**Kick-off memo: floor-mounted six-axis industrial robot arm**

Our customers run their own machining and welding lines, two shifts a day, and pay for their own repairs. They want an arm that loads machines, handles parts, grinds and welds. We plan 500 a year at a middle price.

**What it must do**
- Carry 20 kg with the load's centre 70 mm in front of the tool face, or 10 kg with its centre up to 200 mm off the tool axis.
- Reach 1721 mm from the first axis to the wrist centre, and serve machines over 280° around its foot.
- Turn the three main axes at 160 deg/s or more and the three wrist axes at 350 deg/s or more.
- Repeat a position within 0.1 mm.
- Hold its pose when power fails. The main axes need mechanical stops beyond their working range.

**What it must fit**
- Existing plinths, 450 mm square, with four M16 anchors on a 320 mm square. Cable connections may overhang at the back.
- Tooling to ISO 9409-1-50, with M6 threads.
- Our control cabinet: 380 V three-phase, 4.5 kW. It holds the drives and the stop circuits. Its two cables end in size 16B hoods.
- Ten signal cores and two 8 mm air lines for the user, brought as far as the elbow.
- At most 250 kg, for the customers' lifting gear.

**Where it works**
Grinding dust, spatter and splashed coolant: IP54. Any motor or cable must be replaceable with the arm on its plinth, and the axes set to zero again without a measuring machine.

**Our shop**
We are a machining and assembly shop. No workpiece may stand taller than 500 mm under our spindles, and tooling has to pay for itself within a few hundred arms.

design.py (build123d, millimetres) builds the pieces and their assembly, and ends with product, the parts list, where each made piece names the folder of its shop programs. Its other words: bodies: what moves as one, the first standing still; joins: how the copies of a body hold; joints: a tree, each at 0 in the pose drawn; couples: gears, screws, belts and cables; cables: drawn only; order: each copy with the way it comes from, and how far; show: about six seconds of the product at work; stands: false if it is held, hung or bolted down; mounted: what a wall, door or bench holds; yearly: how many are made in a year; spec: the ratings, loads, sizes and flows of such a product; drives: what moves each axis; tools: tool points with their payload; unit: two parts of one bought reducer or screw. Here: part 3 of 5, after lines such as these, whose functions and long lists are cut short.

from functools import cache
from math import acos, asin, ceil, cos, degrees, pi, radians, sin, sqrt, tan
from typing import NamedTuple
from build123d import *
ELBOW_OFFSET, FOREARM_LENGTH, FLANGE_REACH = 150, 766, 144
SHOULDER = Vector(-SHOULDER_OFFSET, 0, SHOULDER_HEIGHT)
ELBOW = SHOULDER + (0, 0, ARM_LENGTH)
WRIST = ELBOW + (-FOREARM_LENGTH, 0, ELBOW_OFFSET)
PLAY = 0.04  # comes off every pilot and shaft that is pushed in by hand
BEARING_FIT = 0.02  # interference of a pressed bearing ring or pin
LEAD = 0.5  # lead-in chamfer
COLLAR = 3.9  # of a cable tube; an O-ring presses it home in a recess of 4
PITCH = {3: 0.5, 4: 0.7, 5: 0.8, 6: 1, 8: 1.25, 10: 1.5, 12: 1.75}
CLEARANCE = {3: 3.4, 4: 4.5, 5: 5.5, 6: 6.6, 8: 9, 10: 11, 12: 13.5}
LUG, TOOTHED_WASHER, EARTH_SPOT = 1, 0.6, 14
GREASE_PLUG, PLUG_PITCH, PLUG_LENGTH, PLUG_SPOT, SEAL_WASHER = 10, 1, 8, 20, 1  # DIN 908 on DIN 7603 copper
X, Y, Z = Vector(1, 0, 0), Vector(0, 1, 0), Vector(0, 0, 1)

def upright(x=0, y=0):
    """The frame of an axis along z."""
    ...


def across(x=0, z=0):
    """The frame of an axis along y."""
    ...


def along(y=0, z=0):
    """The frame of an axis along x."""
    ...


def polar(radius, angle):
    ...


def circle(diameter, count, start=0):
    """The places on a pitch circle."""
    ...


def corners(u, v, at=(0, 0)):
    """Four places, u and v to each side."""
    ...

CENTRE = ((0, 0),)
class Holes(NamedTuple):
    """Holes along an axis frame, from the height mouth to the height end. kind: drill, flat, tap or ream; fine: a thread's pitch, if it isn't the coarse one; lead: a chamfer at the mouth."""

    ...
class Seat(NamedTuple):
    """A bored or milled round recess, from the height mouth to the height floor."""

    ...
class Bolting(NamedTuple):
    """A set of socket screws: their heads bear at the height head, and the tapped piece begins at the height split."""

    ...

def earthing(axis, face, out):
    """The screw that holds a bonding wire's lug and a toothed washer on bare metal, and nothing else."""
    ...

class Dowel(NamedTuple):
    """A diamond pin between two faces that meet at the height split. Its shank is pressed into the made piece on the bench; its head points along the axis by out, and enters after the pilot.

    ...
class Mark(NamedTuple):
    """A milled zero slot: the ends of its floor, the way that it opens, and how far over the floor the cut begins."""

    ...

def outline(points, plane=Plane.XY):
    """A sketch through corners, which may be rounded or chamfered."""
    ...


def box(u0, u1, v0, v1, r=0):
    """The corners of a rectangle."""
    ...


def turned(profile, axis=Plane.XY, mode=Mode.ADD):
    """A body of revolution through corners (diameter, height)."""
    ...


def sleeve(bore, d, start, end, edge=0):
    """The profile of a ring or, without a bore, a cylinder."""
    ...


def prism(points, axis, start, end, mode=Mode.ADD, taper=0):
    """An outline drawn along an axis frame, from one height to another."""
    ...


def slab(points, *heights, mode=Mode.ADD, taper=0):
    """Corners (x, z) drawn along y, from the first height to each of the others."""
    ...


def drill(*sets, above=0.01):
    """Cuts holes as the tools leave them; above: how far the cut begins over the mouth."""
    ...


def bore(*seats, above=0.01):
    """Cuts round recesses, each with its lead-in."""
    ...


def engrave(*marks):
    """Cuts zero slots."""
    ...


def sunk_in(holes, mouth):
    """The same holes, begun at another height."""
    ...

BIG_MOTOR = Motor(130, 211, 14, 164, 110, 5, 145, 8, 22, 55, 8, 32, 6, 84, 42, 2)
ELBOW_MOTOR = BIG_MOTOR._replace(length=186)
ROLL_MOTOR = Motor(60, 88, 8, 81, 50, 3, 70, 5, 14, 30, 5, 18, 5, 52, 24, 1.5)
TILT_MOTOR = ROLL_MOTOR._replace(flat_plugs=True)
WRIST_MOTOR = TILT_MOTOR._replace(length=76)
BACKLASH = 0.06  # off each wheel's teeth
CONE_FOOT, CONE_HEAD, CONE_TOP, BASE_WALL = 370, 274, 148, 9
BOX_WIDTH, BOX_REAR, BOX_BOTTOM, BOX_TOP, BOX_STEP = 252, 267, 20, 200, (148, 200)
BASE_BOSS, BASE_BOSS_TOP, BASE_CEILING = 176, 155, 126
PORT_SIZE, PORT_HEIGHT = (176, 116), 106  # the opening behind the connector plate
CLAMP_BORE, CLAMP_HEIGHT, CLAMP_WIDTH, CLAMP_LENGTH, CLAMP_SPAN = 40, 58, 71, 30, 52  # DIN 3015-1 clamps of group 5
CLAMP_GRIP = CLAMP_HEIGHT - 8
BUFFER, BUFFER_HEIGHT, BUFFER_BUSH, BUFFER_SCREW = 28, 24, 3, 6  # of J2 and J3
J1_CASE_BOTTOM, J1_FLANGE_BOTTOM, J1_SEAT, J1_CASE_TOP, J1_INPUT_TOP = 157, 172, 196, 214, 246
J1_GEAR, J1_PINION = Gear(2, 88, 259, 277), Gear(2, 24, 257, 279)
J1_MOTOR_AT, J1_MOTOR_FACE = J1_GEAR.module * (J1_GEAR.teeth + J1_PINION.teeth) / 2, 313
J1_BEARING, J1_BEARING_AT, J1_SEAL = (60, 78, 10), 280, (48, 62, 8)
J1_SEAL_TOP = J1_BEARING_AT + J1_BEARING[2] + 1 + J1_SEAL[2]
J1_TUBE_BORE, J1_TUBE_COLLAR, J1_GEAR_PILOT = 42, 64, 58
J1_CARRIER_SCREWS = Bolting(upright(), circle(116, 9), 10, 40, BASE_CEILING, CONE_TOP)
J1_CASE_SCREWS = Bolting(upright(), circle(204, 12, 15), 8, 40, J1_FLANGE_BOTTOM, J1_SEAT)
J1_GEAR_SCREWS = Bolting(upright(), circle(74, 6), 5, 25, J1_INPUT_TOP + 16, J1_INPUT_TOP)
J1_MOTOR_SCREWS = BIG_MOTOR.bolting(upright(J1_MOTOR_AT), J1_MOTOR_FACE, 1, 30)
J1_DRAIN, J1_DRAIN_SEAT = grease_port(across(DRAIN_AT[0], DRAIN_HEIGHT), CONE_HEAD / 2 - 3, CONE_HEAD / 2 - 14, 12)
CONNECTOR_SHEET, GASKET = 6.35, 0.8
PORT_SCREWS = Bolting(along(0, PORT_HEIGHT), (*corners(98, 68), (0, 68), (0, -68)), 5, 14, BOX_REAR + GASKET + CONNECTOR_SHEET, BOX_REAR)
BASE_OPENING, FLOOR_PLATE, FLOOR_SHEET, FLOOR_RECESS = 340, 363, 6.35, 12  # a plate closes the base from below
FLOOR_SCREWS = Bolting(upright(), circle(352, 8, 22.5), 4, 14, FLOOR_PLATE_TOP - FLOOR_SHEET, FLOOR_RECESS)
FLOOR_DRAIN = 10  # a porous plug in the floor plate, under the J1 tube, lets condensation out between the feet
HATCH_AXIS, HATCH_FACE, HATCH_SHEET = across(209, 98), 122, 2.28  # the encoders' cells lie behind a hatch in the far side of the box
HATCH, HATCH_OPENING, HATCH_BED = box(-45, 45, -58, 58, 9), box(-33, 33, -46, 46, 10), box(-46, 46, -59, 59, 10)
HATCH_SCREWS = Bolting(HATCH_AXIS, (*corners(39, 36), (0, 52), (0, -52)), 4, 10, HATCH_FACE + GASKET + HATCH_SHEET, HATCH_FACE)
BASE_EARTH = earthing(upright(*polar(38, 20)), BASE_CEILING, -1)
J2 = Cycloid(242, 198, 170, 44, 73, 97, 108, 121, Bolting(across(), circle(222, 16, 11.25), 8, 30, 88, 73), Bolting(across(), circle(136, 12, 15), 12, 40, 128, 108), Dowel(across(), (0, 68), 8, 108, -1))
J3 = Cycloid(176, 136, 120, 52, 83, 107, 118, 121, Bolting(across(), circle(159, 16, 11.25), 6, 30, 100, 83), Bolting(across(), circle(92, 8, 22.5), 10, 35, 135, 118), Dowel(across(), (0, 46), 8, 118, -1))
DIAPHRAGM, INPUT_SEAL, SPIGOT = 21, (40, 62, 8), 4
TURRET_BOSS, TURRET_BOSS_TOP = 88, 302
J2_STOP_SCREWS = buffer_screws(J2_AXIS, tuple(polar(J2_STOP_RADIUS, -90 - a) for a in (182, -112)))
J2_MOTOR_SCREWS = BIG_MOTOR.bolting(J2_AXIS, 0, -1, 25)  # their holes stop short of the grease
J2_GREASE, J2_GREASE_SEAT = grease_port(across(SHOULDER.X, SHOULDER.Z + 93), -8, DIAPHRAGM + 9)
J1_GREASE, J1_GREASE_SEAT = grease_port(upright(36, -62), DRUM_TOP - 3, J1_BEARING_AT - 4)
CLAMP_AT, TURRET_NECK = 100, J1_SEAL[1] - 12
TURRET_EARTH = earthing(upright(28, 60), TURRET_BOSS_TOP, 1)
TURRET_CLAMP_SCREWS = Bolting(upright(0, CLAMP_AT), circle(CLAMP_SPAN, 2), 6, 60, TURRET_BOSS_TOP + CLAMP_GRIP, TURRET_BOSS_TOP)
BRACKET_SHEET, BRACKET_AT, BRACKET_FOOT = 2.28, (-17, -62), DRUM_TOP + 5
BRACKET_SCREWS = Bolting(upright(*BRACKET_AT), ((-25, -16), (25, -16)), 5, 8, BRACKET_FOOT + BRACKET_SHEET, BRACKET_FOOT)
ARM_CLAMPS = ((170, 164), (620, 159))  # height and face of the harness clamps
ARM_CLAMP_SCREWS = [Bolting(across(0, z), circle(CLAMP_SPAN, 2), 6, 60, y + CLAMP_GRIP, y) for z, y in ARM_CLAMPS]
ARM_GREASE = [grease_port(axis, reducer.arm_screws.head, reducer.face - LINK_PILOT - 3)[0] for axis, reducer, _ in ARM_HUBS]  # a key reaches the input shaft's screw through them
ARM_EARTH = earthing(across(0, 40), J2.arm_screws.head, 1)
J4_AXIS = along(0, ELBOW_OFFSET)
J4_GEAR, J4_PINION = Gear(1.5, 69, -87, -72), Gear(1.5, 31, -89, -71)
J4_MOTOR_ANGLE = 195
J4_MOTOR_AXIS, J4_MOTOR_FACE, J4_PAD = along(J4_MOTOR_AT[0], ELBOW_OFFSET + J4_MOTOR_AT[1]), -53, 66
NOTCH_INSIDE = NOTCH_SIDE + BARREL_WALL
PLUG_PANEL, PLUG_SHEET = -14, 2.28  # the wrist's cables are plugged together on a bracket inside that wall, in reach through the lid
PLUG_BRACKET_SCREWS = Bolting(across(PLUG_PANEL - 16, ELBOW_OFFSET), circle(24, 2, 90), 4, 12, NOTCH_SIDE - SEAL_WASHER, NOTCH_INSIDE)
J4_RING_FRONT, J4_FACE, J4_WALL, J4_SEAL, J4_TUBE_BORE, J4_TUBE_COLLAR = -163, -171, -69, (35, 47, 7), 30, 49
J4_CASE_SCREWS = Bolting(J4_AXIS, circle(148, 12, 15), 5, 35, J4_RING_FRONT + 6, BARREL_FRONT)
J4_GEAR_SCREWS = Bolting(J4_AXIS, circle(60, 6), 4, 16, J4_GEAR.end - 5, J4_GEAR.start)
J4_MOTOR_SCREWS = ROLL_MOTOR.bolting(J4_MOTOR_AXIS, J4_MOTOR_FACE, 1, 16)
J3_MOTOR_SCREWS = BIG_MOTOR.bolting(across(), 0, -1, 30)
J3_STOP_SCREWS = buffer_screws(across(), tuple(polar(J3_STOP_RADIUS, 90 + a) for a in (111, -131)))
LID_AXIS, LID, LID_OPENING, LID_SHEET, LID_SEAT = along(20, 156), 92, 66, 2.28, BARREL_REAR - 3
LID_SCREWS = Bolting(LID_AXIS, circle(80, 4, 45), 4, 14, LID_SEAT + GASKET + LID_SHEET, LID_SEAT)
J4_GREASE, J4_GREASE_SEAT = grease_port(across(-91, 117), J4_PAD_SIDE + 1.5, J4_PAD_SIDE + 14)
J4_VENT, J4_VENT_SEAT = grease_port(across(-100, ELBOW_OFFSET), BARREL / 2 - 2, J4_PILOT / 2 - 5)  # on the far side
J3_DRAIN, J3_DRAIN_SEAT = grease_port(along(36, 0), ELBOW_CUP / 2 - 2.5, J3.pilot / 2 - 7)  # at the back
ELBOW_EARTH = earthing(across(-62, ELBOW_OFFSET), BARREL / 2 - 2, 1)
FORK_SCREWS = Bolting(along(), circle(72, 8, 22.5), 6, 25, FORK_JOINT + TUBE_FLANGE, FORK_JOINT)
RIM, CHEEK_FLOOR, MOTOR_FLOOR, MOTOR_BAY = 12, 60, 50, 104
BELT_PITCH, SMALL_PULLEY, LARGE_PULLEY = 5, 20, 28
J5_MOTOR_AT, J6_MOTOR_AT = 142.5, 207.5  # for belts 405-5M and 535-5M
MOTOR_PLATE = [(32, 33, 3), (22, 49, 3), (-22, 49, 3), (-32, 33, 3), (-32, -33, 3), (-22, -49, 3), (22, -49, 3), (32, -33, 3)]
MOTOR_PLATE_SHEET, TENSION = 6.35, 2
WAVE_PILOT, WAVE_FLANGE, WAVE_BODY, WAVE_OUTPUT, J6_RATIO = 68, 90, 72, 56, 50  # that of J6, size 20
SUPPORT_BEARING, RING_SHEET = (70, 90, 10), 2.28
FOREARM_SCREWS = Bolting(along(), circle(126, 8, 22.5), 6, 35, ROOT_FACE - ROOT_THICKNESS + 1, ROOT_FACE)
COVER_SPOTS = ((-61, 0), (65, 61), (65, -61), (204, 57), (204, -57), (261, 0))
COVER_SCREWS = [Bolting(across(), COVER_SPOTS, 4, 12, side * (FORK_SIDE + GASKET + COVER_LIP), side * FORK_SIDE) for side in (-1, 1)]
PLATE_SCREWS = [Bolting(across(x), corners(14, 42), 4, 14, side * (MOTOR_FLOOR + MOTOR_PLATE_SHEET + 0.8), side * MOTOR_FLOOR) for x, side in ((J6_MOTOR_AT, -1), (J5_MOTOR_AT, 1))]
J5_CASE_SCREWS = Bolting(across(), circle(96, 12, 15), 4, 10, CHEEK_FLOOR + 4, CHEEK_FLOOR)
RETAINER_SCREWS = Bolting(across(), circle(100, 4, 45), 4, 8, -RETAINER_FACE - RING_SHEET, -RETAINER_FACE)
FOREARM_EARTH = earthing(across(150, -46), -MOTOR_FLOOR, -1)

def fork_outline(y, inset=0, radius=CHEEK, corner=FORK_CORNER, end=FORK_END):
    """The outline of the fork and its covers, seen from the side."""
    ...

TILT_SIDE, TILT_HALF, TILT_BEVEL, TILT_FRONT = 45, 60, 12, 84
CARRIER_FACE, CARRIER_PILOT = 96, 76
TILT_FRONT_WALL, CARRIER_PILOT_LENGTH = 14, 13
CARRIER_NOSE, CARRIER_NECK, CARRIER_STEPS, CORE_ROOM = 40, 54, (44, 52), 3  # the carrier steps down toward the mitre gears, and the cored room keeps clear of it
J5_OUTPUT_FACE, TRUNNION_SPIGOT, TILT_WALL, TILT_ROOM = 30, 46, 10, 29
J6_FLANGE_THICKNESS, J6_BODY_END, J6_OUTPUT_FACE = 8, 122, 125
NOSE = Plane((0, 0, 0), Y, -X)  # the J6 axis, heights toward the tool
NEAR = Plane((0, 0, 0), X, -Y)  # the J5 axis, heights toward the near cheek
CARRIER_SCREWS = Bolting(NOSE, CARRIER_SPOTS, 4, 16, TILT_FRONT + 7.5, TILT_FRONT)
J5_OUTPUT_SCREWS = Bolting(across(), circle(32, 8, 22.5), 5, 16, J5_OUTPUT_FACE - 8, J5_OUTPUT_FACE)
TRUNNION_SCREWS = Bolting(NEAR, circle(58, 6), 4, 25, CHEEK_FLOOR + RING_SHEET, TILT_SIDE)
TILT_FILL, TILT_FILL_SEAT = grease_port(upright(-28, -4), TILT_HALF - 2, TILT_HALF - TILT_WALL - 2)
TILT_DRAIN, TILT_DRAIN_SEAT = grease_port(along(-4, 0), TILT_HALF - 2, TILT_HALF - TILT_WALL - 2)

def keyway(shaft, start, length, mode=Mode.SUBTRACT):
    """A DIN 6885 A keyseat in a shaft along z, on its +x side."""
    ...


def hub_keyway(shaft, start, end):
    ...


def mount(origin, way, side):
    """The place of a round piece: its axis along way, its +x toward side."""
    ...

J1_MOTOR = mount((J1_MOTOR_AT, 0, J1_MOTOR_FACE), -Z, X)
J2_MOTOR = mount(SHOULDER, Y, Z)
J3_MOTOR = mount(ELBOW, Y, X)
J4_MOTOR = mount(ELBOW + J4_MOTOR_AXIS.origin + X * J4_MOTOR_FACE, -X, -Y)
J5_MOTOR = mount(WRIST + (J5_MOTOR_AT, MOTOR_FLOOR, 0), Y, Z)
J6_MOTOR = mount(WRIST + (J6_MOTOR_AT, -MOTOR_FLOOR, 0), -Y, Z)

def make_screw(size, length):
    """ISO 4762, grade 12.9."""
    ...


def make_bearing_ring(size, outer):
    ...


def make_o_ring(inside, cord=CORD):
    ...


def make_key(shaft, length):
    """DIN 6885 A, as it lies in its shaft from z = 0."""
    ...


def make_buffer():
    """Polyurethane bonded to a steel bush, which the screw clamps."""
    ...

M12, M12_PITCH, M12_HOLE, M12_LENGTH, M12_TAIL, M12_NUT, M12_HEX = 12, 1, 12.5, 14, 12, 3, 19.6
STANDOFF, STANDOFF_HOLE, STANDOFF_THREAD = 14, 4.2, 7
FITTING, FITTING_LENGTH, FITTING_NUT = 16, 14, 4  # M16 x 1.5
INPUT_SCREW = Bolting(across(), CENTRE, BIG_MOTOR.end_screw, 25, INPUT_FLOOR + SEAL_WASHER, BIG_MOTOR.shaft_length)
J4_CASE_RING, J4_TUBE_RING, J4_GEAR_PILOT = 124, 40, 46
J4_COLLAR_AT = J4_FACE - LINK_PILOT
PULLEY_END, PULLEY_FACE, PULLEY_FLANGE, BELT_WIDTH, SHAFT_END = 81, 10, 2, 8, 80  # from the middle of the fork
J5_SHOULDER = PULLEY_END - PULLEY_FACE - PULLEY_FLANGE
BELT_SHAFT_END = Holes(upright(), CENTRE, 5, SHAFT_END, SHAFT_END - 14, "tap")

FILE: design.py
@cache
def make_j5_input():
    with BuildPart() as part:
        turned([(0, 50.1), (30, 50.1), (30, 60), (20, 60), (20, J5_SHOULDER), (13.98, J5_SHOULDER), (13.98, SHAFT_END, -0.3), (0, SHAFT_END)])
        keyway(14, J5_SHOULDER + 0.5, 10)
        drill(BELT_SHAFT_END)
    return part.part


J6_CASE_SCREWS = Bolting(upright(), circle(81, 8, 22.5), 4, 14, CARRIER_FACE + J6_FLANGE_THICKNESS, CARRIER_FACE)
J6_INPUT_SCREW = Bolting(upright(), CENTRE, 5, 16, SHAFT_END + 5, SHAFT_END)
FLANGE_RECESS = Seat(upright(), 31.5, FLANGE_REACH, FLANGE_REACH - 6)  # ISO 9409-1-50, H7
FLANGE_SCREWS = Bolting(upright(), circle(21, 6, 30), 5, 16, FLANGE_RECESS.floor - 5.5, J6_OUTPUT_FACE)
J6_DOWEL = Dowel(upright(), polar(22, 112.5), 6, J6_OUTPUT_FACE, -1)
FLANGE_SPIGOT, FLANGE_SPIGOT_END = 11, J6_OUTPUT_FACE - 7


@cache
def make_j6_case():
    pilot, top = WAVE_PILOT - PLAY, J6_CASE_SCREWS.head
    with BuildPart() as part:
        turned([(24.1, CARRIER_FACE - 10), (pilot, CARRIER_FACE - 10, -1), (pilot, CARRIER_FACE), (WAVE_FLANGE, CARRIER_FACE), (WAVE_FLANGE, top, -LEAD), (WAVE_BODY, top), (WAVE_BODY, J6_BODY_END, -1.5),
                (WAVE_OUTPUT + 0.1, J6_BODY_END), (WAVE_OUTPUT + 0.1, 110.05), (62.1, 110.05), (62.1, 101.95), (34.1, 101.95), (34.1, 93.95), (24.1, 93.95)])
        drill(J6_CASE_SCREWS.clear)
    return part.part


@cache
def make_j6_output():
    with BuildPart() as part:
        turned([(FLANGE_SPIGOT, 102), (62, 102), (62, 110), (WAVE_OUTPUT, 110), (WAVE_OUTPUT, J6_OUTPUT_FACE, -LEAD), (FLANGE_SPIGOT, J6_OUTPUT_FACE, -LEAD)])
        drill(FLANGE_SCREWS.tapped, J6_DOWEL.hole(-1))
    return part.part


@cache
def make_j6_input():
    with BuildPart() as part:
        turned([(14, HUB_START, -0.3), (24, HUB_START, -LEAD), (24, 94), (34, 94), (34, 101.9), (10, 101.9), (10, J6_INPUT_SCREW.head), (CLEARANCE[5], J6_INPUT_SCREW.head), (CLEARANCE[5], SHAFT_END + 1), (14, SHAFT_END + 1)])
        hub_keyway(14, HUB_START, SHAFT_END)
    return part.part


# ---------------------------------------------------------------- spur gears
def involute(angle):
    return tan(angle) - angle


def teeth(gear):
    """The outline of a 20 degree involute gear, a tooth on +x."""
    m, count, pressure = gear.module, gear.teeth, radians(20)
    pitch = m * count / 2
    base, root, tip = pitch * cos(pressure), pitch - 1.25 * m, pitch + m
    half = lambda r: degrees((pi * m / 2 - BACKLASH) / (2 * pitch) + involute(pressure) - involute(acos(base / r)))
    foot = max(base + 0.01, pitch - 0.9 * m)
    flank = [(r, half(r)) for r in (foot + (tip - foot) * (k / 4) ** 1.3 for k in range(5))]
    toe = min(flank[0][1] + degrees(0.3 * m / root), 180 / count - degrees(0.04 * m / root))
    flank = [(root, toe), (root + 0.13 * m, toe - degrees(0.21 * m / root)), *flank]
    with BuildSketch(Plane.XY.offset(gear.start)) as sketch:
        with BuildLine():
            edges = []
            for a in (360 * k / count for k in range(count)):
                edges += [Edge.make_spline([Vector(polar(r, a + side * h)) for r, h in flank]) for side in (-1, 1)]
                edges.append(Edge.make_three_point_arc(*(polar(tip, a + side * flank[-1][1]) for side in (-1, 0, 1))))
                edges.append(Edge.make_three_point_arc(polar(root, a + toe), polar(root, a + 180 / count), polar(root, a + 360 / count - toe)))
            add(edges)
        make_face()
    return sketch.sketch


def cut_teeth(gear):
    turned(sleeve(gear.tip - 6 * gear.module, gear.tip + 2, gear.start, gear.end), mode=Mode.SUBTRACT)
    with BuildPart(mode=Mode.PRIVATE) as rim:
        extrude(teeth(gear), gear.end - gear.start, dir=Z)
        turned(sleeve(0, gear.tip - 6 * gear.module - 1, gear.start, gear.end), mode=Mode.SUBTRACT)
    add(rim.part)


J1_GEAR_PROFILE = [(50, J1_INPUT_TOP + SPIGOT + 0.5), (J1_GEAR_PILOT, J1_INPUT_TOP + SPIGOT + 0.5), (J1_GEAR_PILOT, J1_INPUT_TOP, -LEAD), (90, J1_INPUT_TOP, -LEAD), (90, J1_GEAR.start, 1), (J1_GEAR.tip, J1_GEAR.start),
                   (J1_GEAR.tip, J1_GEAR.end), (64, J1_GEAR.end, 1), (64, J1_BEARING_AT), (J1_BEARING[0] + BEARING_FIT, J1_BEARING_AT), (J1_BEARING[0] + BEARING_FIT, J1_BEARING_AT + J1_BEARING[2], -LEAD),
                   (50, J1_BEARING_AT + J1_BEARING[2], -LEAD)]
J1_GEAR_HOLES = [J1_GEAR_SCREWS.clear, J1_GEAR_SCREWS.sunk(J1_GEAR.end), Holes(upright(), circle(128, 6, 30), 25, J1_GEAR.end, J1_GEAR.start - 1)]
J4_GEAR_PROFILE = [(38, J4_GEAR.start + 3.5), (J4_GEAR_PILOT, J4_GEAR.start + 3.5), (J4_GEAR_PILOT, J4_GEAR.start, -LEAD), (J4_GEAR.tip, J4_GEAR.start), (J4_GEAR.tip, J4_GEAR.end), (38, J4_GEAR.end, -LEAD)]
J4_GEAR_HOLES = [J4_GEAR_SCREWS.on(upright()).clear, J4_GEAR_SCREWS.on(upright()).sunk(J4_GEAR.end)]
J1_PINION_TEETH = J1_PINION._replace(start=J1_MOTOR_FACE - J1_PINION.end, end=J1_MOTOR_FACE - J1_PINION.start)
J4_PINION_TEETH = J4_PINION._replace(start=J4_MOTOR_FACE - J4_PINION.end, end=J4_MOTOR_FACE - J4_PINION.start)


@cache
def make_j1_gear():
    with BuildPart() as part:
        turned(J1_GEAR_PROFILE)
        drill(*J1_GEAR_HOLES)
        cut_teeth(J1_GEAR)
    return part.part


@cache
def make_j4_gear():
    with BuildPart() as part:
        turned(J4_GEAR_PROFILE)
        drill(*J4_GEAR_HOLES)
        cut_teeth(J4_GEAR)
    return part.part


def pinion_profile(m, gear):
    hub = m.shaft + 16
    return [(m.shaft, m.shoulder, -LEAD), (hub, m.shoulder, -LEAD), (hub, gear.start, 1), (gear.tip, gear.start), (gear.tip, gear.end), (m.shaft, gear.end, -LEAD)]


def pinion(m, gear):
    with BuildPart() as part:
        turned(pinion_profile(m, gear))
        hub_keyway(m.shaft, m.shoulder, gear.end)
        cut_teeth(gear)
    return part.part


@cache
def make_j1_pinion():
    return pinion(BIG_MOTOR, J1_PINION_TEETH)


@cache
def make_j4_pinion():
    return pinion(ROLL_MOTOR, J4_PINION_TEETH)


def meshing(gear, pinion_gear, direction):
    """The angle of a pinion that lies in that direction from its wheel, so that the teeth interlock."""
    return direction + 180 - (0.5 - direction * gear.teeth / 360 % 1) * 360 / pinion_gear.teeth


def pulley_diameter(count):
    return round(count * BELT_PITCH / pi - 1.14, 2)


def washer_profile(d, thickness, screw):
    """An end washer for a countersunk screw; on a pulley it is the outer flange too."""
    return [(CLEARANCE[screw], 0), (d, 0, -LEAD), (d, thickness, -LEAD), (2.24 * screw, thickness), (CLEARANCE[screw], thickness - (2.24 * screw - CLEARANCE[screw]) / 2)]


SMALL_FLANGE, LARGE_FLANGE, CAP = 37, 50, 4
J1_WASHER, J4_WASHER = washer_profile(34, 5, 6), washer_profile(25, CAP, 5)
SMALL_CAP, LARGE_CAP = washer_profile(SMALL_FLANGE, CAP, 5), washer_profile(LARGE_FLANGE, CAP, 5)


def turning(profile, *holes):
    with BuildPart() as part:
        turned(profile)
        drill(*holes)
    return part.part


def make_j1_washer():
    return turning(J1_WASHER)


def make_j4_washer():
    return turning(J4_WASHER)


@cache
def make_small_pulley_cap():
    return turning(SMALL_CAP)


@cache
def make_large_pulley_cap():
    return turning(LARGE_CAP)


# ---------------------------------------------------------------- cable tubes
J1_TUBE = [(J1_TUBE_BORE, BASE_CEILING, -1), (J1_SEAL[0] - PLAY, BASE_CEILING, -LEAD), (J1_SEAL[0] - PLAY, CONE_TOP - 4), (J1_TUBE_COLLAR, CONE_TOP - 4), (J1_TUBE_COLLAR, CONE_TOP - 4 + COLLAR),
           (J1_SEAL[0] - PLAY, CONE_TOP - 4 + COLLAR), (J1_SEAL[0] - PLAY, J1_SEAL_TOP - 0.5, -1), (J1_TUBE_BORE, J1_SEAL_TOP - 0.5, -1)]
J4_TUBE = [(J4_TUBE_BORE, J4_COLLAR_AT, -1), (J4_TUBE_COLLAR, J4_COLLAR_AT, -LEAD), (J4_TUBE_COLLAR, J4_COLLAR_AT + COLLAR), (J4_SEAL[0] - PLAY, J4_COLLAR_AT + COLLAR),
           (J4_SEAL[0] - PLAY, J4_MOTOR_FACE - 3, -0.8), (J4_TUBE_BORE, J4_MOTOR_FACE - 3, -0.8)]


def make_j1_cable_tube():
    return turning(J1_TUBE)


def make_j4_cable_tube():
    return turning(J4_TUBE)


# ---------------------------------------------------------------- belt drives of the wrist
GAP_RADIUS, GAP_DEPTH, TIP_RADIUS = 1.55, 2.2, 0.48  # HTD 5M tooth gap: a round floor that runs out into rounded tips, 4.2 wide at its mouth
MITRE_BACK, MITRE_FRONT, MITRE_TEETH, MITRE_MODULE = 28, 10.5, 20, 1.5
MITRE_SHIM = 0.5  # behind each gear, picked from 0.2 to 0.8 in steps of 0.05: it sets the mounting distance of 28, and so 0.05 to 0.15 of backlash, which is read at the cross pulley
MITRE_HUB, HUB_LEAD, HUB_LEAD_ANGLE = 22, 3, 25  # the hub is ground, and its lead-in opens a seal's lip
CROSS_SEAL = (MITRE_HUB, 32, 7)  # DIN 3760, in the trunnion's nose and on the gear's hub: it keeps the gears' grease from the J6 belt
BEARING_SHIM = 1  # under each bearing cap, picked from 0.9 to 1.4 in steps of 0.05: the cap nips the outer rings by up to 0.05, and the shaft has no end float
SMALL_BEARING, SHIM, BEARINGS_END = (15, 32, 9), 2, CHEEK_FLOOR - BEARING_SHIM
BEARING_SEATS = (30, BEARINGS_END - SMALL_BEARING[2])
HUB_START = BEARINGS_END + SHIM
MOTOR_PULLEY = (SMALL_PULLEY, SMALL_FLANGE, MOTOR_FLOOR + WRIST_MOTOR.shoulder)  # teeth, flange, where the hub begins
CROSS_PULLEY = (LARGE_PULLEY, LARGE_FLANGE, HUB_START)
REDUCER_PULLEY = (LARGE_PULLEY, LARGE_FLANGE, J5_SHOULDER)


def pulley_profile(count, flange, start):
    hub = [(24, start, -LEAD), (24, J5_SHOULDER)] if start < J5_SHOULDER else []
    inner = PULLEY_END - PULLEY_FACE
    return [(14, start, -0.3), *hub, (flange, J5_SHOULDER, -0.3), (flange, inner, -0.3), (pulley_diameter(count), inner), (pulley_diameter(count), PULLEY_END), (14, PULLEY_END, -0.3)]


def tooth_gap(count):
    """Half of a gap that lies on +x: the centres of its floor and of a tip, where those two arcs meet, and where the tip runs into the outside."""
    outside = pulley_diameter(count) / 2
    a, b, c = outside - GAP_DEPTH + GAP_RADIUS, outside - TIP_RADIUS, GAP_RADIUS + TIP_RADIUS
    floor, tip = Vector(a, 0), Vector(polar(b, degrees(acos((a * a + b * b - c * c) / (2 * a * b)))))
    return floor, tip, floor + (tip - floor) * (GAP_RADIUS / c), tip * (outside / b)


def pulley(count, flange, start):
    floor, _, waist, mouth = tooth_gap(count)
    other = lambda p: Vector(p.X, -p.Y)
    with BuildSketch() as gap:
        with BuildLine():
            ThreePointArc(waist, floor - X * GAP_RADIUS, other(waist))
            RadiusArc(waist, mouth, -TIP_RADIUS)
            RadiusArc(other(waist), other(mouth), TIP_RADIUS)
            Polyline(mouth, mouth * 1.1, other(mouth) * 1.1, other(mouth))
        make_face()
    with BuildPart() as part:
        turned(pulley_profile(count, flange, start))
        with BuildSketch(Plane.XY.offset(PULLEY_END)):
            with PolarLocations(0, count):
                add(gap.sketch)
        extrude(amount=PULLEY_FACE, dir=-Z, mode=Mode.SUBTRACT)
        hub_keyway(14, start, PULLEY_END)
    return part.part


@cache
def make_motor_pulley():
    return pulley(*MOTOR_PULLEY)


def make_cross_pulley():
    return pulley(*CROSS_PULLEY)


def make_reducer_pulley():
    return pulley(*REDUCER_PULLEY)


def make_belt(centres):
    """The back of a 5M belt from a large pulley at the origin to a motor's."""
    a, b = pulley_diameter(LARGE_PULLEY) / 2, pulley_diameter(SMALL_PULLEY) / 2
    angle = 90 - degrees(asin((a - b) / centres))
    with BuildPart() as part:
        with BuildSketch(Plane.XY.offset(PULLEY_END - (PULLEY_FACE + BELT_WIDTH) / 2)):
            for more, mode in ((1.7, Mode.ADD), (0, Mode.SUBTRACT)):
                with BuildLine():
                    first = ThreePointArc(*(polar(a + more, t) for t in (angle, 180, -angle)))
                    second = ThreePointArc(*(Vector(centres, 0) + polar(b + more, t) for t in (-angle, 0, angle)))
                    Line(first @ 1, second @ 0)
                    Line(second @ 1, first @ 0)
                make_face(mode=mode)
        extrude(amount=BELT_WIDTH, dir=Z)
    return part.part


SHAFT_FRONT = MITRE_FRONT + 0.5

MITRE_SHAFT = [(0, SHAFT_FRONT), (9.98, SHAFT_FRONT, -0.3), (9.98, MITRE_BACK + MITRE_SHIM), (19, MITRE_BACK + MITRE_SHIM), (19, BEARING_SEATS[0]), (SMALL_BEARING[0] + 0.01, BEARING_SEATS[0]), (SMALL_BEARING[0] + 0.01, HUB_START - 0.4, -0.3),
               (13.98, HUB_START - 0.4), (13.98, SHAFT_END, -0.3), (0, SHAFT_END)]
MITRE_KEYS = ((10, 14, 10), (14, 64, 14))  # shaft, start, length
MITRE_SCREW = Bolting(upright(), CENTRE, 4, 10, MITRE_FRONT - 1, SHAFT_FRONT)


@cache
def make_mitre_shaft():
    with BuildPart() as part:
        turned(MITRE_SHAFT)
        for key in MITRE_KEYS:
            keyway(*key)
        drill(MITRE_SCREW.tapped, BELT_SHAFT_END)
    return part.part


@cache
def make_mitre_gear():
    """Catalogue straight mitre gear, hardened; the apex is at the origin."""
    m, pitch, pressure = MITRE_MODULE, MITRE_MODULE * MITRE_TEETH / 2, radians(20)
    cone, side = pitch * sqrt(2), sqrt(0.5)
    back = Plane((0, 0, 2 * pitch), (side, 0, -side), (side, 0, side))  # touches the back cone
    half = lambda r: degrees((pi * m / 2 - 0.2) / (2 * cone) + involute(pressure) - involute(acos(min(1, cone * cos(pressure) / r))))
    flank = [(r, half(r)) for r in (cone - 1.5 * m, cone - 0.8 * m, cone - 0.2 * m, cone + 0.4 * m, cone + 0.95 * m)]
    with BuildSketch(back) as tooth:
        with BuildLine():
            a, b = (Spline([polar(r, s * h) for r, h in flank]) for s in (-1, 1))
            Line(a @ 0, b @ 0)
            Line(a @ 1, b @ 1)
        make_face()
    root = (pitch - 1.25 * m * side, pitch + 1.25 * m * side)
    with BuildPart() as part:
        turned([(10, MITRE_FRONT), (2 * 0.72 * root[0] - 2, MITRE_FRONT), (2 * 0.72 * root[0], 0.72 * root[1]), (2 * root[0], root[1]), (MITRE_HUB, 2 * pitch - 11),
                (MITRE_HUB, MITRE_BACK - HUB_LEAD), (MITRE_HUB - 2 * HUB_LEAD * tan(radians(HUB_LEAD_ANGLE)), MITRE_BACK), (10, MITRE_BACK, -0.3)])
        with BuildPart(mode=Mode.PRIVATE) as one:
            loft([scale(tooth.sketch, f, about=(0, 0, 0), mode=Mode.PRIVATE) for f in (0.73, 0.99)])
        with PolarLocations(0, MITRE_TEETH):
            add(one.part)
        hub_keyway(10, MITRE_FRONT, MITRE_BACK)
    return part.part


SPACER_LENGTH = BEARING_SEATS[1] - BEARING_SEATS[0] - SMALL_BEARING[2]
INNER_SPACER = [(15.1, 0), (19, 0), (19, SPACER_LENGTH), (15.1, SPACER_LENGTH)]
OUTER_SPACER = [(27.5, 0), (31.7, 0, -0.3), (31.7, SPACER_LENGTH, -0.3), (27.5, SPACER_LENGTH)]
NOSE_START, LIP = BEARING_SEATS[0] - 3, 27
BEARING_BORE = [(SMALL_BEARING[1], CHEEK_FLOOR, -LEAD), (SMALL_BEARING[1], BEARING_SEATS[0]), (LIP, BEARING_SEATS[0])]
TRUNNION_END = MITRE_BACK - CROSS_SEAL[2]
SEAL_BORE = [(LIP, MITRE_BACK), (CROSS_SEAL[1], MITRE_BACK), (CROSS_SEAL[1], TRUNNION_END, -LEAD)]
TRUNNION = [(TRUNNION_SPIGOT - PLAY, TRUNNION_END, -1), (TRUNNION_SPIGOT - PLAY, TILT_SIDE), (75, TILT_SIDE, -LEAD), (75, CHEEK_FLOOR - SUPPORT_BEARING[2]),
            (SUPPORT_BEARING[0] + BEARING_FIT, CHEEK_FLOOR - SUPPORT_BEARING[2]), (SUPPORT_BEARING[0] + BEARING_FIT, CHEEK_FLOOR, -LEAD), *BEARING_BORE, *SEAL_BORE]
TRUNNION_HOLES = sunk_in(TRUNNION_SCREWS.on(upright()).clear, CHEEK_FLOOR)
CARRIER_PLATE = box(-TILT_SIDE, TILT_SIDE, -TILT_HALF, TILT_HALF, -TILT_BEVEL)
CARRIER_BLANK = 139
CARRIER = [(CARRIER_NOSE, NOSE_START, -1), (CARRIER_NOSE, CARRIER_STEPS[0]), (CARRIER_NECK, CARRIER_STEPS[0], -1), (CARRIER_NECK, CARRIER_STEPS[1]), (68, CARRIER_STEPS[1], -2), (68, TILT_FRONT - CARRIER_PILOT_LENGTH),
           (CARRIER_PILOT - PLAY, TILT_FRONT - CARRIER_PILOT_LENGTH, -LEAD), (CARRIER_PILOT - PLAY, TILT_FRONT),
           (CARRIER_BLANK, TILT_FRONT), (CARRIER_BLANK, CARRIER_FACE), (WAVE_PILOT, CARRIER_FACE, -LEAD), (WAVE_PILOT, CARRIER_FACE - 11), (62, CARRIER_FACE - 11), (62, CHEEK_FLOOR), *BEARING_BORE, (LIP, NOSE_START)]
J6_CAP_SCREWS = Bolting(upright(), circle(44, 4, 45), 5, 10, CHEEK_FLOOR + RING_SHEET, CHEEK_FLOOR)
CARRIER_HOLES = [CARRIER_SCREWS.on(upright()).clear, CARRIER_SCREWS.on(upright()).sunk(CARRIER_FACE), J6_CASE_SCREWS.tapped, J6_CAP_SCREWS.tapped]
# The carrier's slot is 9 deep and guides the blade, whose hooked end reaches over the reducer into the slot in the flange's rim; the rim's front 7 stay whole.
CARRIER_MARK = Mark(*((0, -radius, CARRIER_FACE - 9) for radius in (WAVE_FLANGE / 2 + 3, TILT_HALF + 2)), Z, 10)
FLANGE_MARK = Mark(*((0, -29.5, J6_OUTPUT_FACE + more) for more in (2, 10)), -Y, 2.5)
# ISO 9409-1-50: outside 63 h8, recess 31.5 H7, pitch circle 50, M6, a 6 H7 dowel hole
TOOL_FLANGE = [(0, FLANGE_SPIGOT_END), (FLANGE_SPIGOT - PLAY, FLANGE_SPIGOT_END, -LEAD), (FLANGE_SPIGOT - PLAY, J6_OUTPUT_FACE), (58, J6_OUTPUT_FACE), (58, J6_OUTPUT_FACE + 4),
               (63, J6_OUTPUT_FACE + 4, -LEAD), (63, FLANGE_REACH, -0.8), (0, FLANGE_REACH)]
FLANGE_HOLES = [FLANGE_SCREWS.clear, FLANGE_SCREWS.sunk(FLANGE_REACH), Holes(upright(), circle(50, 8, 90)[1:], 6, FLANGE_REACH, FLANGE_REACH - 9, "tap"),
                Holes(upright(), circle(50, 8, 90)[:1], 6, FLANGE_REACH, FLANGE_REACH - 8, "ream", lead=0.3), Holes(upright(), CENTRE, 8, FLANGE_REACH, FLANGE_RECESS.floor - 6)]


@cache
def make_inner_spacer():
    return turning(INNER_SPACER)


@cache
def make_outer_spacer():
    return turning(OUTER_SPACER)


def make_trunnion():
    return turning(TRUNNION, TRUNNION_HOLES)


def make_j6_carrier():
    with BuildPart() as part:
        turned(CARRIER)
        prism(CARRIER_PLATE, upright(), 0, CARRIER_FACE, Mode.INTERSECT)
        drill(*CARRIER_HOLES)
        engrave(CARRIER_MARK)
    return part.part


def make_tool_flange():
    with BuildPart() as part:
        turned(TOOL_FLANGE)
        bore(FLANGE_RECESS)
        drill(*FLANGE_HOLES, J6_DOWEL.hole(1))
        engrave(FLANGE_MARK)
    return part.part


# ---------------------------------------------------------------- sheet pieces but for the bracket
def sheet(thickness, edge, *holes):
    """A flat piece on z = 0. edge: its corners, or its diameter; holes: (places, diameter) or (places, corners)."""
    with BuildPart() as part:
        with BuildSketch():
            for spots, shape, mode in ((CENTRE, edge, Mode.ADD), *((*hole, Mode.SUBTRACT) for hole in holes)):
                with Locations(*spots):
                    if isinstance(shape, (int, float)):
                        Circle(shape / 2, mode=mode)
                    else:
                        add(outline(shape) if isinstance(shape, list) else shape, mode=mode)
        extrude(amount=thickness)
    return part.part


def through(spots, size, thickness):
    return Holes(upright(), spots, size, thickness, -2 * PITCH[size], "tap")


MOTOR_PLATE_TAPS = through(circle(WRIST_MOTOR.pitch_circle, 4, 45), WRIST_MOTOR.screw, MOTOR_PLATE_SHEET)
WRIST_MOTOR_SCREWS = WRIST_MOTOR.bolting(upright(), 0, -1, 14)
SOCKETS, SOCKET_CUT, SOCKET_FLANGE, SOCKET_DEPTH = ((-64, 0), (30, 0)), (35, 86), (43, 113), 20  # heavy-duty connectors of size 16B; their hoods are 57 wide over the levers
SOCKET_SCREWS = Bolting(upright(), tuple(p for at in SOCKETS for p in corners(16, 51.5, at)), 4, 10, CONNECTOR_SHEET + 4, CONNECTOR_SHEET)
BASE_UNIONS, LID_FITTINGS, EARTH_AT = ((75, -18), (75, 18)), circle(40, 3, 90), (-17, 30)
BOARD, BOARD_CORNER, BOARD_PLUG, BOARD_THICKNESS = (58, 84), 2, (-22, 0), 1.6
BOARD_HOLES = corners(BOARD[0] / 2 - 4.5, BOARD[1] / 2 - 4.5)
CELLS_AT = ((-6, -3), (13, -3))  # holders for AA cells, each on two pegs
CELL_PEGS = tuple((x + 6 * side, y + 23.2 * side) for x, y in CELLS_AT for side in (-1, 1))
STANDOFF_HOLES = Holes(upright(), BOARD_HOLES, STANDOFF_HOLE, HATCH_SHEET, -1)
PLATE_EDGE = box(-106, 106, -76, 76, 8)
PLATE_TAPS = [through(SOCKET_SCREWS.spots, 4, CONNECTOR_SHEET), through((EARTH_AT,), 5, CONNECTOR_SHEET)]
FLOOR_HOLES = Holes(upright(), FLOOR_SCREWS.spots, CLEARANCE[FLOOR_SCREWS.size], FLOOR_SHEET, -1)
FLOOR_DRAIN_TAP = through(CENTRE, FLOOR_DRAIN, FLOOR_SHEET)._replace(fine=PLUG_PITCH)
SHELF_WIDTH, SHELF, SHELF_FRONT, SHELF_AT = 76.2, 12.7, -CLAMP_LENGTH / 2 - 2, Vector(160, -17, 50)  # carries the base's clamp, so that the harness goes in and out with the connector plate
SHELF_BACK = BOX_REAR + GASKET - SHELF_AT.X
SHELF_SCREWS = Bolting(along(0, SHELF / 2), circle(32, 2), 6, 20, SHELF_BACK + CONNECTOR_SHEET, SHELF_BACK)
BASE_CLAMP_SCREWS = Bolting(upright(), circle(CLAMP_SPAN, 2, 90), 6, 60, SHELF + CLAMP_GRIP, SHELF)
SHELF_HOLES = [SHELF_SCREWS.tapped, through(BASE_CLAMP_SCREWS.spots, BASE_CLAMP_SCREWS.size, SHELF)]
GASKET_SHEET = 1  # squeezed to GASKET


@cache
def make_motor_plate():
    slot = box(-TENSION - 2.4, TENSION + 2.4, -2.4, 2.4, 2.4)
    with BuildPart() as part:
        add(sheet(MOTOR_PLATE_SHEET, MOTOR_PLATE, (CENTRE, WRIST_MOTOR.pilot + 0.4), (PLATE_SCREWS[0].spots, slot)))
        drill(MOTOR_PLATE_TAPS)
    return part.part


def make_trunnion_cap():
    return sheet(RING_SHEET, 75, (CENTRE, LIP + 1), (TRUNNION_SCREWS.spots, CLEARANCE[4]))


def make_j6_bearing_cap():
    return sheet(RING_SHEET, 56, (CENTRE, LIP + 1), (J6_CAP_SCREWS.spots, CLEARANCE[5]))


def make_bearing_retainer():
    return sheet(RING_SHEET, 109, (CENTRE, 85), (RETAINER_SCREWS.spots, CLEARANCE[4]))


def make_clamp_shelf():
    with BuildPart() as part:
        prism(box(SHELF_FRONT, SHELF_BACK, -SHELF_WIDTH / 2, SHELF_WIDTH / 2), upright(), 0, SHELF)
        drill(*SHELF_HOLES)
    return part.part


def make_battery_hatch():
    with BuildPart() as part:
        add(sheet(HATCH_SHEET, HATCH, (HATCH_SCREWS.spots, CLEARANCE[4])))
        drill(STANDOFF_HOLES)
    return part.part


def make_hatch_gasket():
    return sheet(GASKET_SHEET, HATCH, (CENTRE, HATCH_OPENING), (HATCH_SCREWS.spots, CLEARANCE[4]))


def make_lid_gasket():
    return sheet(GASKET_SHEET, LID, (CENTRE, LID_OPENING + 2), (LID_SCREWS.spots, CLEARANCE[4]))


def make_elbow_lid():
    return sheet(LID_SHEET, LID, (LID_SCREWS.spots, CLEARANCE[4]), (LID_FITTINGS, FITTING + 0.4))


def make_connector_plate():
    cut = box(-SOCKET_CUT[0] / 2, SOCKET_CUT[0] / 2, -SOCKET_CUT[1] / 2, SOCKET_CUT[1] / 2, 3)
    shelf = [(SHELF_AT.Y + u, SHELF_AT.Z + SHELF / 2 - PORT_HEIGHT) for u, _ in SHELF_SCREWS.spots]
    with BuildPart() as part:
        add(sheet(CONNECTOR_SHEET, PLATE_EDGE, (SOCKETS, cut), (PORT_SCREWS.spots, CLEARANCE[5]), (shelf, CLEARANCE[6]), (BASE_UNIONS, FITTING + 0.4)))
        drill(*PLATE_TAPS)
    return part.part


def make_floor_plate():
    with BuildPart() as part:
        add(sheet(FLOOR_SHEET, FLOOR_PLATE))
        drill(FLOOR_HOLES, FLOOR_DRAIN_TAP)
    return part.part


def make_floor_gasket():
    return sheet(GASKET_SHEET, FLOOR_PLATE, (CENTRE, BASE_OPENING + 1), (FLOOR_HOLES.spots, FLOOR_HOLES.d))


def make_plate_gasket():
    return sheet(GASKET_SHEET, PLATE_EDGE, (CENTRE, box(-PORT_SIZE[0] / 2, PORT_SIZE[0] / 2, -PORT_SIZE[1] / 2, PORT_SIZE[1] / 2, 10)), (PORT_SCREWS.spots, CLEARANCE[5]))


@cache
def make_cover_gasket():
    edge, opening = (Plane.XZ.to_local_coords(fork_outline(0, inset)) for inset in (0.5, RIM + 0.8))
    return sheet(GASKET_SHEET, edge, (CENTRE, opening), (COVER_SPOTS, CLEARANCE[4]))


BRACKET_WIDTH, BRACKET_HEIGHT, BRACKET_TOE, BRACKET_SHELF, BRACKET_ARCH, BRACKET_BEND = 66, 62, 24, 32, (34, 23), 2.5
BRACKET_TIE, BRACKET_TIES = 8, ((-18, 21), (18, 21))


def make_cable_bracket():
    """Stands beside the J1 tube and takes the ties of the J2 motor's cables."""
    t, r = BRACKET_SHEET, BRACKET_BEND
    with BuildPart() as part:
        prism([(-BRACKET_TOE, 0), (t, 0, r + t), (t, BRACKET_HEIGHT - t, r), (BRACKET_SHELF, BRACKET_HEIGHT - t), (BRACKET_SHELF, BRACKET_HEIGHT), (0, BRACKET_HEIGHT, r + t), (0, t, r), (-BRACKET_TOE, t)],
              along(), -BRACKET_WIDTH / 2, BRACKET_WIDTH / 2)
        half, top = BRACKET_ARCH[0] / 2, BRACKET_ARCH[1]
        slab([(-half, -1), (half, -1), (half, top, half), (-half, top, half)], t + 1, -BRACKET_TOE - 1, mode=Mode.SUBTRACT)
        drill(Holes(upright(), BRACKET_SCREWS.spots, CLEARANCE[5], t, -1), Holes(upright(), BRACKET_TIES, BRACKET_TIE, BRACKET_HEIGHT, BRACKET_HEIGHT - t - 1))
    return part.part


PLUG_BRACKET, PLUG_BRACKET_FOOT = (46, 44), 25  # height over the wall and width: it goes in through the lid's opening
WRIST_SOCKETS = {"J5 power": (36, 11), "J6 power": (36, -11), "J5 encoder": (14, 11), "J6 encoder": (14, -11)}
SOCKET_HOLES = Holes(along(), tuple(WRIST_SOCKETS.values()), M12_HOLE, PLUG_SHEET, -1)
PLUG_BRACKET_TAPS = Holes(across(PLUG_BRACKET_SCREWS.axis.origin.X - PLUG_PANEL), PLUG_BRACKET_SCREWS.spots, 4, 0, PLUG_SHEET + 2 * PITCH[4], "tap")


def make_plug_bracket():
    """Its foot lies on y = 0, and the back of its panel on x = 0."""
    t, r, (height, width) = PLUG_SHEET, BRACKET_BEND, PLUG_BRACKET
    with BuildPart() as part:
        prism([(-PLUG_BRACKET_FOOT, 0), (t, 0, r + t), (t, height), (0, height), (0, t, r), (-PLUG_BRACKET_FOOT, t)], upright(), -width / 2, width / 2)
        drill(SOCKET_HOLES, PLUG_BRACKET_TAPS)
    return part.part


@cache
def make_socket():
    """Bulkhead housing of size 16B with its keyed insert and locking studs."""
    with BuildPart() as part:
        prism(box(-SOCKET_FLANGE[0] / 2, SOCKET_FLANGE[0] / 2, -SOCKET_FLANGE[1] / 2, SOCKET_FLANGE[1] / 2, 4), upright(), 0, 4)
        prism(box(-21, 21, -46, 46, 5), upright(), 4, 28)
        prism(box(-17, 17, -42, 42, -3), upright(), 28, 14, Mode.SUBTRACT)
        prism(box(-16.5, 16.5, -41, 41, 3), upright(), 0, -SOCKET_DEPTH)
        for v in (-22, 22):
            turned(sleeve(0, 6, -24.5, 24.5), along(v, 20))
        drill(Holes(upright(), corners(16, 51.5), CLEARANCE[4], 4, -1))
    return part.part


def make_battery_board():
    return sheet(BOARD_THICKNESS, box(-BOARD[0] / 2, BOARD[0] / 2, -BOARD[1] / 2, BOARD[1] / 2, BOARD_CORNER), (BOARD_HOLES, 3.2), (CELL_PEGS, 2.6))


# ---------------------------------------------------------------- places
def at(axis, height=0, link=Vector()):
    return Pos(link) * axis.offset(height).location


def up(place, height):
    return place * Pos(0, 0, height)


def spread(place, spots, height=0):
    return [place * Pos(u, v, height) for u, v in spots]


FLIP = Rot(180, 0, 0)
J1_ROTOR = mount(J1_MOTOR.position, -Z, (*polar(1, meshing(J1_GEAR, J1_PINION, 0)), 0))
J4_ROTOR = mount(J4_MOTOR.position, -X, (0, *polar(1, meshing(J4_GEAR, J4_PINION, J4_MOTOR_ANGLE))))
MOTORS = {"J1": (BIG_MOTOR, J1_MOTOR, J1_ROTOR), "J2": (BIG_MOTOR, J2_MOTOR, J2_MOTOR), "J3": (ELBOW_MOTOR, J3_MOTOR, J3_MOTOR),
          "J4": (ROLL_MOTOR, J4_MOTOR, J4_ROTOR), "J5": (TILT_MOTOR, J5_MOTOR, J5_MOTOR), "J6": (WRIST_MOTOR, J6_MOTOR, J6_MOTOR)}
ON_J4, ON_J5_FAR, ON_J5_NEAR, ON_J6 = at(J4_AXIS, 0, ELBOW), at(across(), 0, WRIST), at(NEAR, 0, WRIST), at(NOSE, 0, WRIST)
MITRE_SHAFTS = [ON_J5_NEAR, ON_J6 * Rot(0, 0, 180 / MITRE_TEETH)]
MOTOR_PULLEYS = [up(J5_MOTOR, -MOTOR_FLOOR), up(J6_MOTOR, -MOTOR_FLOOR)]
MOTOR_PLATES = [at(across(J5_MOTOR_AT), MOTOR_FLOOR, WRIST), ON_J5_NEAR * Pos(J6_MOTOR_AT, 0, MOTOR_FLOOR)]
CONNECTOR_PLATE = at(PORT_SCREWS.axis, BOX_REAR + GASKET)
ELBOW_LID = at(LID_AXIS, LID_SEAT + GASKET, ELBOW)
BATTERY_HATCH = at(HATCH_AXIS, HATCH_FACE + GASKET)
BATTERY_BOARD = up(BATTERY_HATCH, HATCH_SHEET - STANDOFF) * FLIP
UNIONS = spread(CONNECTOR_PLATE, BASE_UNIONS, CONNECTOR_SHEET) + spread(ELBOW_LID, LID_FITTINGS[1:], LID_SHEET)
FITTING_NUTS = spread(CONNECTOR_PLATE, BASE_UNIONS, -FITTING_NUT) + spread(ELBOW_LID, LID_FITTINGS, -FITTING_NUT)
HERE, IN_ARM, IN_ELBOW, IN_WRIST = Location(), Pos(SHOULDER), Pos(ELBOW), Pos(WRIST)
CLAMPS = [Pos(0, CLAMP_AT, TURRET_BOSS_TOP), *(at(screws.axis, screws.split, SHOULDER) for screws in ARM_CLAMP_SCREWS), Pos(SHELF_AT + Z * SHELF) * Rot(0, 0, 90)]
GREASE_PORTS = [frame * mount(port.points[0], port.way, port.axis.x_dir) for frame, ports in (  # two to each grease room: one to fill it, one to let air and old grease out
    (HERE, (J1_GREASE, J1_DRAIN, J2_GREASE)), (IN_ARM, ARM_GREASE), (IN_ELBOW, (J3_DRAIN, J4_GREASE, J4_VENT)), (IN_WRIST, (TILT_FILL, TILT_DRAIN))) for port in ports]
CLAMP_INSERTS = [clamp * across(0, CLAMP_HEIGHT / 2).location for clamp in CLAMPS]
ON_PLUG_BRACKET = IN_ELBOW * Pos(PLUG_PANEL, NOTCH_INSIDE, ELBOW_OFFSET)
PANEL_SOCKETS = {name: ON_PLUG_BRACKET * along(*spot).location for name, spot in WRIST_SOCKETS.items()}
ANGLED_PLUGS = {name: PANEL_SOCKETS[name] * Rot(0, 0, turn) for name, turn in zip(WRIST_SOCKETS, (0, 0, 90, -90))}
EARTH_SCREWS = [(CONNECTOR_PLATE, earthing(upright(*EARTH_AT), 0, -1)), (HERE, BASE_EARTH), (HERE, TURRET_EARTH), (IN_ARM, ARM_EARTH), (IN_ELBOW, ELBOW_EARTH), (IN_WRIST, FOREARM_EARTH)]
EARTH_PLACES = [frame * up(screw.places[0], -LUG - TOOTHED_WASHER) for frame, screw in EARTH_SCREWS]
# All screws but those of the earth are set with a sealing thread locker. The faces round the mitre gears' room are closed with sealant
SCREWS = {  # each set of socket screws, with the frames it stands in
    "J1 carrier screw": [(HERE, J1_CARRIER_SCREWS)], "J1 case screw": [(HERE, J1_CASE_SCREWS)], "J1 gear screw": [(HERE, J1_GEAR_SCREWS)], "J1 motor screw": [(HERE, J1_MOTOR_SCREWS)],
    "Hatch screw": [(HERE, HATCH_SCREWS)], "Shelf screw": [(Pos(SHELF_AT), SHELF_SCREWS)], "Connector plate screw": [(HERE, PORT_SCREWS)], "Connector screw": [(CONNECTOR_PLATE, SOCKET_SCREWS)],
    "Earth screw": EARTH_SCREWS, "Floor plate screw": [(HERE, FLOOR_SCREWS)], "Base clamp screw": [(Pos(SHELF_AT), BASE_CLAMP_SCREWS)], "Board screw": [(BATTERY_BOARD, Bolting(upright(), BOARD_HOLES, 3, 6, BOARD_THICKNESS, 0))],
    "Bracket screw": [(HERE, BRACKET_SCREWS)], "Turret clamp screw": [(HERE, TURRET_CLAMP_SCREWS)], "J2 buffer screw": [(HERE, J2_STOP_SCREWS)], "J2 motor screw": [(HERE, J2_MOTOR_SCREWS)],
    "J2 case screw": [(IN_ARM, J2.case_screws)], "J2 input screw": [(IN_ARM, INPUT_SCREW)], "J2 arm screw": [(IN_ARM, J2.arm_screws)], "Arm clamp screw": [(IN_ARM, s) for s in ARM_CLAMP_SCREWS],
    "J3 arm screw": [(IN_ELBOW, J3.arm_screws)], "J3 case screw": [(IN_ELBOW, J3.case_screws)], "J3 input screw": [(IN_ELBOW, INPUT_SCREW)], "J3 motor screw": [(IN_ELBOW, J3_MOTOR_SCREWS)],
    "J3 buffer screw": [(IN_ELBOW, J3_STOP_SCREWS)], "J4 case screw": [(IN_ELBOW, J4_CASE_SCREWS)], "J4 gear screw": [(IN_ELBOW, J4_GEAR_SCREWS)], "J4 motor screw": [(IN_ELBOW, J4_MOTOR_SCREWS)],
    "Lid screw": [(IN_ELBOW, LID_SCREWS)], "Plug bracket screw": [(IN_ELBOW, PLUG_BRACKET_SCREWS)], "Forearm screw": [(IN_WRIST, FOREARM_SCREWS)], "Fork screw": [(IN_WRIST, FORK_SCREWS)], "Cover screw": [(IN_WRIST, s) for s in COVER_SCREWS],
    "Motor plate screw": [(IN_WRIST, s) for s in PLATE_SCREWS[::-1]], "Wrist motor screw": [(J5_MOTOR, WRIST_MOTOR_SCREWS), (J6_MOTOR, WRIST_MOTOR_SCREWS)],
    "J5 case screw": [(IN_WRIST, J5_CASE_SCREWS)], "Retainer screw": [(IN_WRIST, RETAINER_SCREWS)], "J5 output screw": [(IN_WRIST, J5_OUTPUT_SCREWS)], "Trunnion screw": [(IN_WRIST, TRUNNION_SCREWS)],
    "Carrier screw": [(IN_WRIST, CARRIER_SCREWS)], "Bearing cap screw": [(ON_J6, J6_CAP_SCREWS)], "J6 case screw": [(ON_J6, J6_CASE_SCREWS)], "J6 input screw": [(ON_J6, J6_INPUT_SCREW)],
    "Mitre screw": [(p, MITRE_SCREW) for p in MITRE_SHAFTS], "Flange screw": [(ON_J6, FLANGE_SCREWS)],
}


def screws(name):
    return [frame * place * make_screw(s.size, s.length) for frame, s in SCREWS[name] for place in s.places]


def motor_key(axis):
    m, _, rotor = MOTORS[axis]
    return up(rotor, m.shaft_length - m.key_length - 3) * make_key(m.shaft, m.key_length)


def buffers(frame, s):
    return [frame * up(p, -BUFFER_BUSH) * make_buffer() for p in s.places]


def motor_ring(axis):
    m, place, _ = MOTORS[axis]
    return up(place, m.ring_step / 2) * make_o_ring(m.pilot, m.cord)


def small_bearings(outer):
    return [up(shaft, z) * make_bearing_ring(SMALL_BEARING, outer) for shaft in MITRE_SHAFTS for z in BEARING_SEATS]

# ---------------------------------------------------------------- harness
# Rails, all from the cabinet through the two connectors on the base:
#   six servo stages, 3 x 380 V, rated and peak: J1 6.5 and 12 A, J2 9 and 20 A, J3 4.5 and 10 A (1.5 mm2), J4 and J5 1.5 and 4.5 A, J6 1 and 3 A (0.5 mm2); power connector, 16 A a pin, two to each phase of J2
#     the windings are made for speed: at the axes' top speeds their back EMF is 255, 290, 292, 258, 240 and 250 V
#   24 V, 3.3 A for the brakes (0.8 A each on J1 to J3, 0.3 A each on J4 to J6): one switched output each, on two cores of that motor's power cable
#   5 V, 0.9 A for the six encoders: each has its own shielded cable from the signal connector to its stage's serial input
#   3.6 V, under 1 mA from the battery board: its lead joins each encoder cable's battery pair at the signal connector
#   earth: a core in each power cable to its motor; and a bonding wire of 2.5 mm2 from the power connector's earth pin to a screw on the plate, on the base and on each link up to the wrist fork
# The cabinet fuses each rail and watches the motors' thermal protectors, which report through the encoders. The cells are fused on their board.
# Each cable is made up with its plugs on the bench. Tubes and ports pass these, the largest first; split grommets then close the ports, and nothing is potted.
# The cables of J5 and J6 are broken in the elbow, by M12 plugs (power: 630 V, 8 A) behind the lid. The encoders of J5 and J6 lose their cells while these are open, and are then set by the zero slots.
# Its cables bear a twist of 360 degrees a metre. At J1 they run free from the base's clamp round a loop in the cone to the turret's grommet: 160 degrees on 0.7 m.
# The loop also lets the connector plate be drawn out. At J4 they run free and unsleeved from the sockets in the elbow to the grommet in the fork: 150 degrees on 0.45 m.
# The user has 10 x 0.2 mm2 from the signal connector to the socket on the elbow, and two air lines of 8 mm.
# The stop buttons are on the cabinet and the pendant: two channels take the torque off all stages and drop the brakes' 24 V. The arm has no fan.
CABLES = {**{f"J{k} power": 9 if k < 4 else 7 for k in range(1, 7)}, **{f"J{k} encoder": 6 for k in range(1, 7)}, "user": 6, "air 1": 8, "air 2": 8, "earth": 3}
SEATS = {  # of each cable in the packed bundles of base, turret and arm
    "J1 power": ((8.5, 7.6), (8.7, 5.1)), "J1 encoder": ((12.9, -0.5), (11.4, -1.9)), "J2 power": ((-3.5, -10.8),), "J2 encoder": ((3.8, -12.3),),
    "J3 power": ((9, -6.9), (6.6, -7.6), (6.1, -6.5)), "J3 encoder": ((-3.8, 4.8), (-4.7, 1.6), (-0.6, -2.3)), "J4 power": ((2, 12.2), (3, 10.7), (7.2, 6.8)), "J4 encoder": ((6.9, 0.3), (3.9, -0.7), (10.4, -0.3)),
    "J5 power": ((-12.3, 1.4), (-11.1, 0.5), (-1.1, 4.2)), "J5 encoder": ((2.1, 3.8), (0.9, 4.5), (1.7, 10.2)), "J6 power": ((-9.6, 7.9), (-8.6, 7), (-9.4, 3.1)), "J6 encoder": ((-4.5, 12.1), (-3.5, 11.1), (-5.9, 8.5)),
    "air 1": ((-10.4, -5.8), (-8.4, -6.5), (-8.3, -4.4)), "air 2": ((1.2, -3.8), (-1.4, -10.5), (-1.9, -9.2)), "user": ((-5.3, -1), (-1.4, -3.5), (4.5, 0.9)), "earth": ((-1.5, 8.6), (-3.6, 6.2), (-2.6, 11.6)),
}
BASE_INSERT, TURRET_INSERT, ARM_INSERT = 32, 29, 27  # the bores of the clamps' inserts, each about 1 under its bundle with the sleeve
FAN = 1.2  # in a grommet the cables lie so much further apart


def bundle(k, fan=1):
    return {name: (fan * seats[k][0], fan * seats[k][1]) for name, seats in SEATS.items() if k < len(seats)}


BASE_BUNDLE, TURRET_BUNDLE, ARM_BUNDLE, TURRET_FAN, ELBOW_FAN = bundle(0), bundle(1), bundle(2), bundle(0, FAN), bundle(2, FAN)
LEAD_SEATS = {"J3 power": (9, 8), "J3 encoder": (2, 2), "J4 power": (-1, 13), "J4 encoder": (-5, 5)}
FORK_FAN = {**dict(zip(("J5 encoder", "J6 encoder", "J6 power", "J5 power"), corners(6, 6))), "earth": (0, 0)}
TURRET_RUN, BASE_RUN = (CLAMPS[k].position.Z + CLAMP_HEIGHT / 2 for k in (0, -1))
ARM_RUNS = [y + CLAMP_HEIGHT / 2 for _, y in ARM_CLAMPS]
LOOP_RADIUS, LOOP_AT, LOOP_HEIGHT = 50, -60, 36
TURRET_GROMMET_AT, TURRET_GROMMET_LENGTH, GROMMET_COLLAR = J1_SEAL_TOP + 0.5, 7, 4
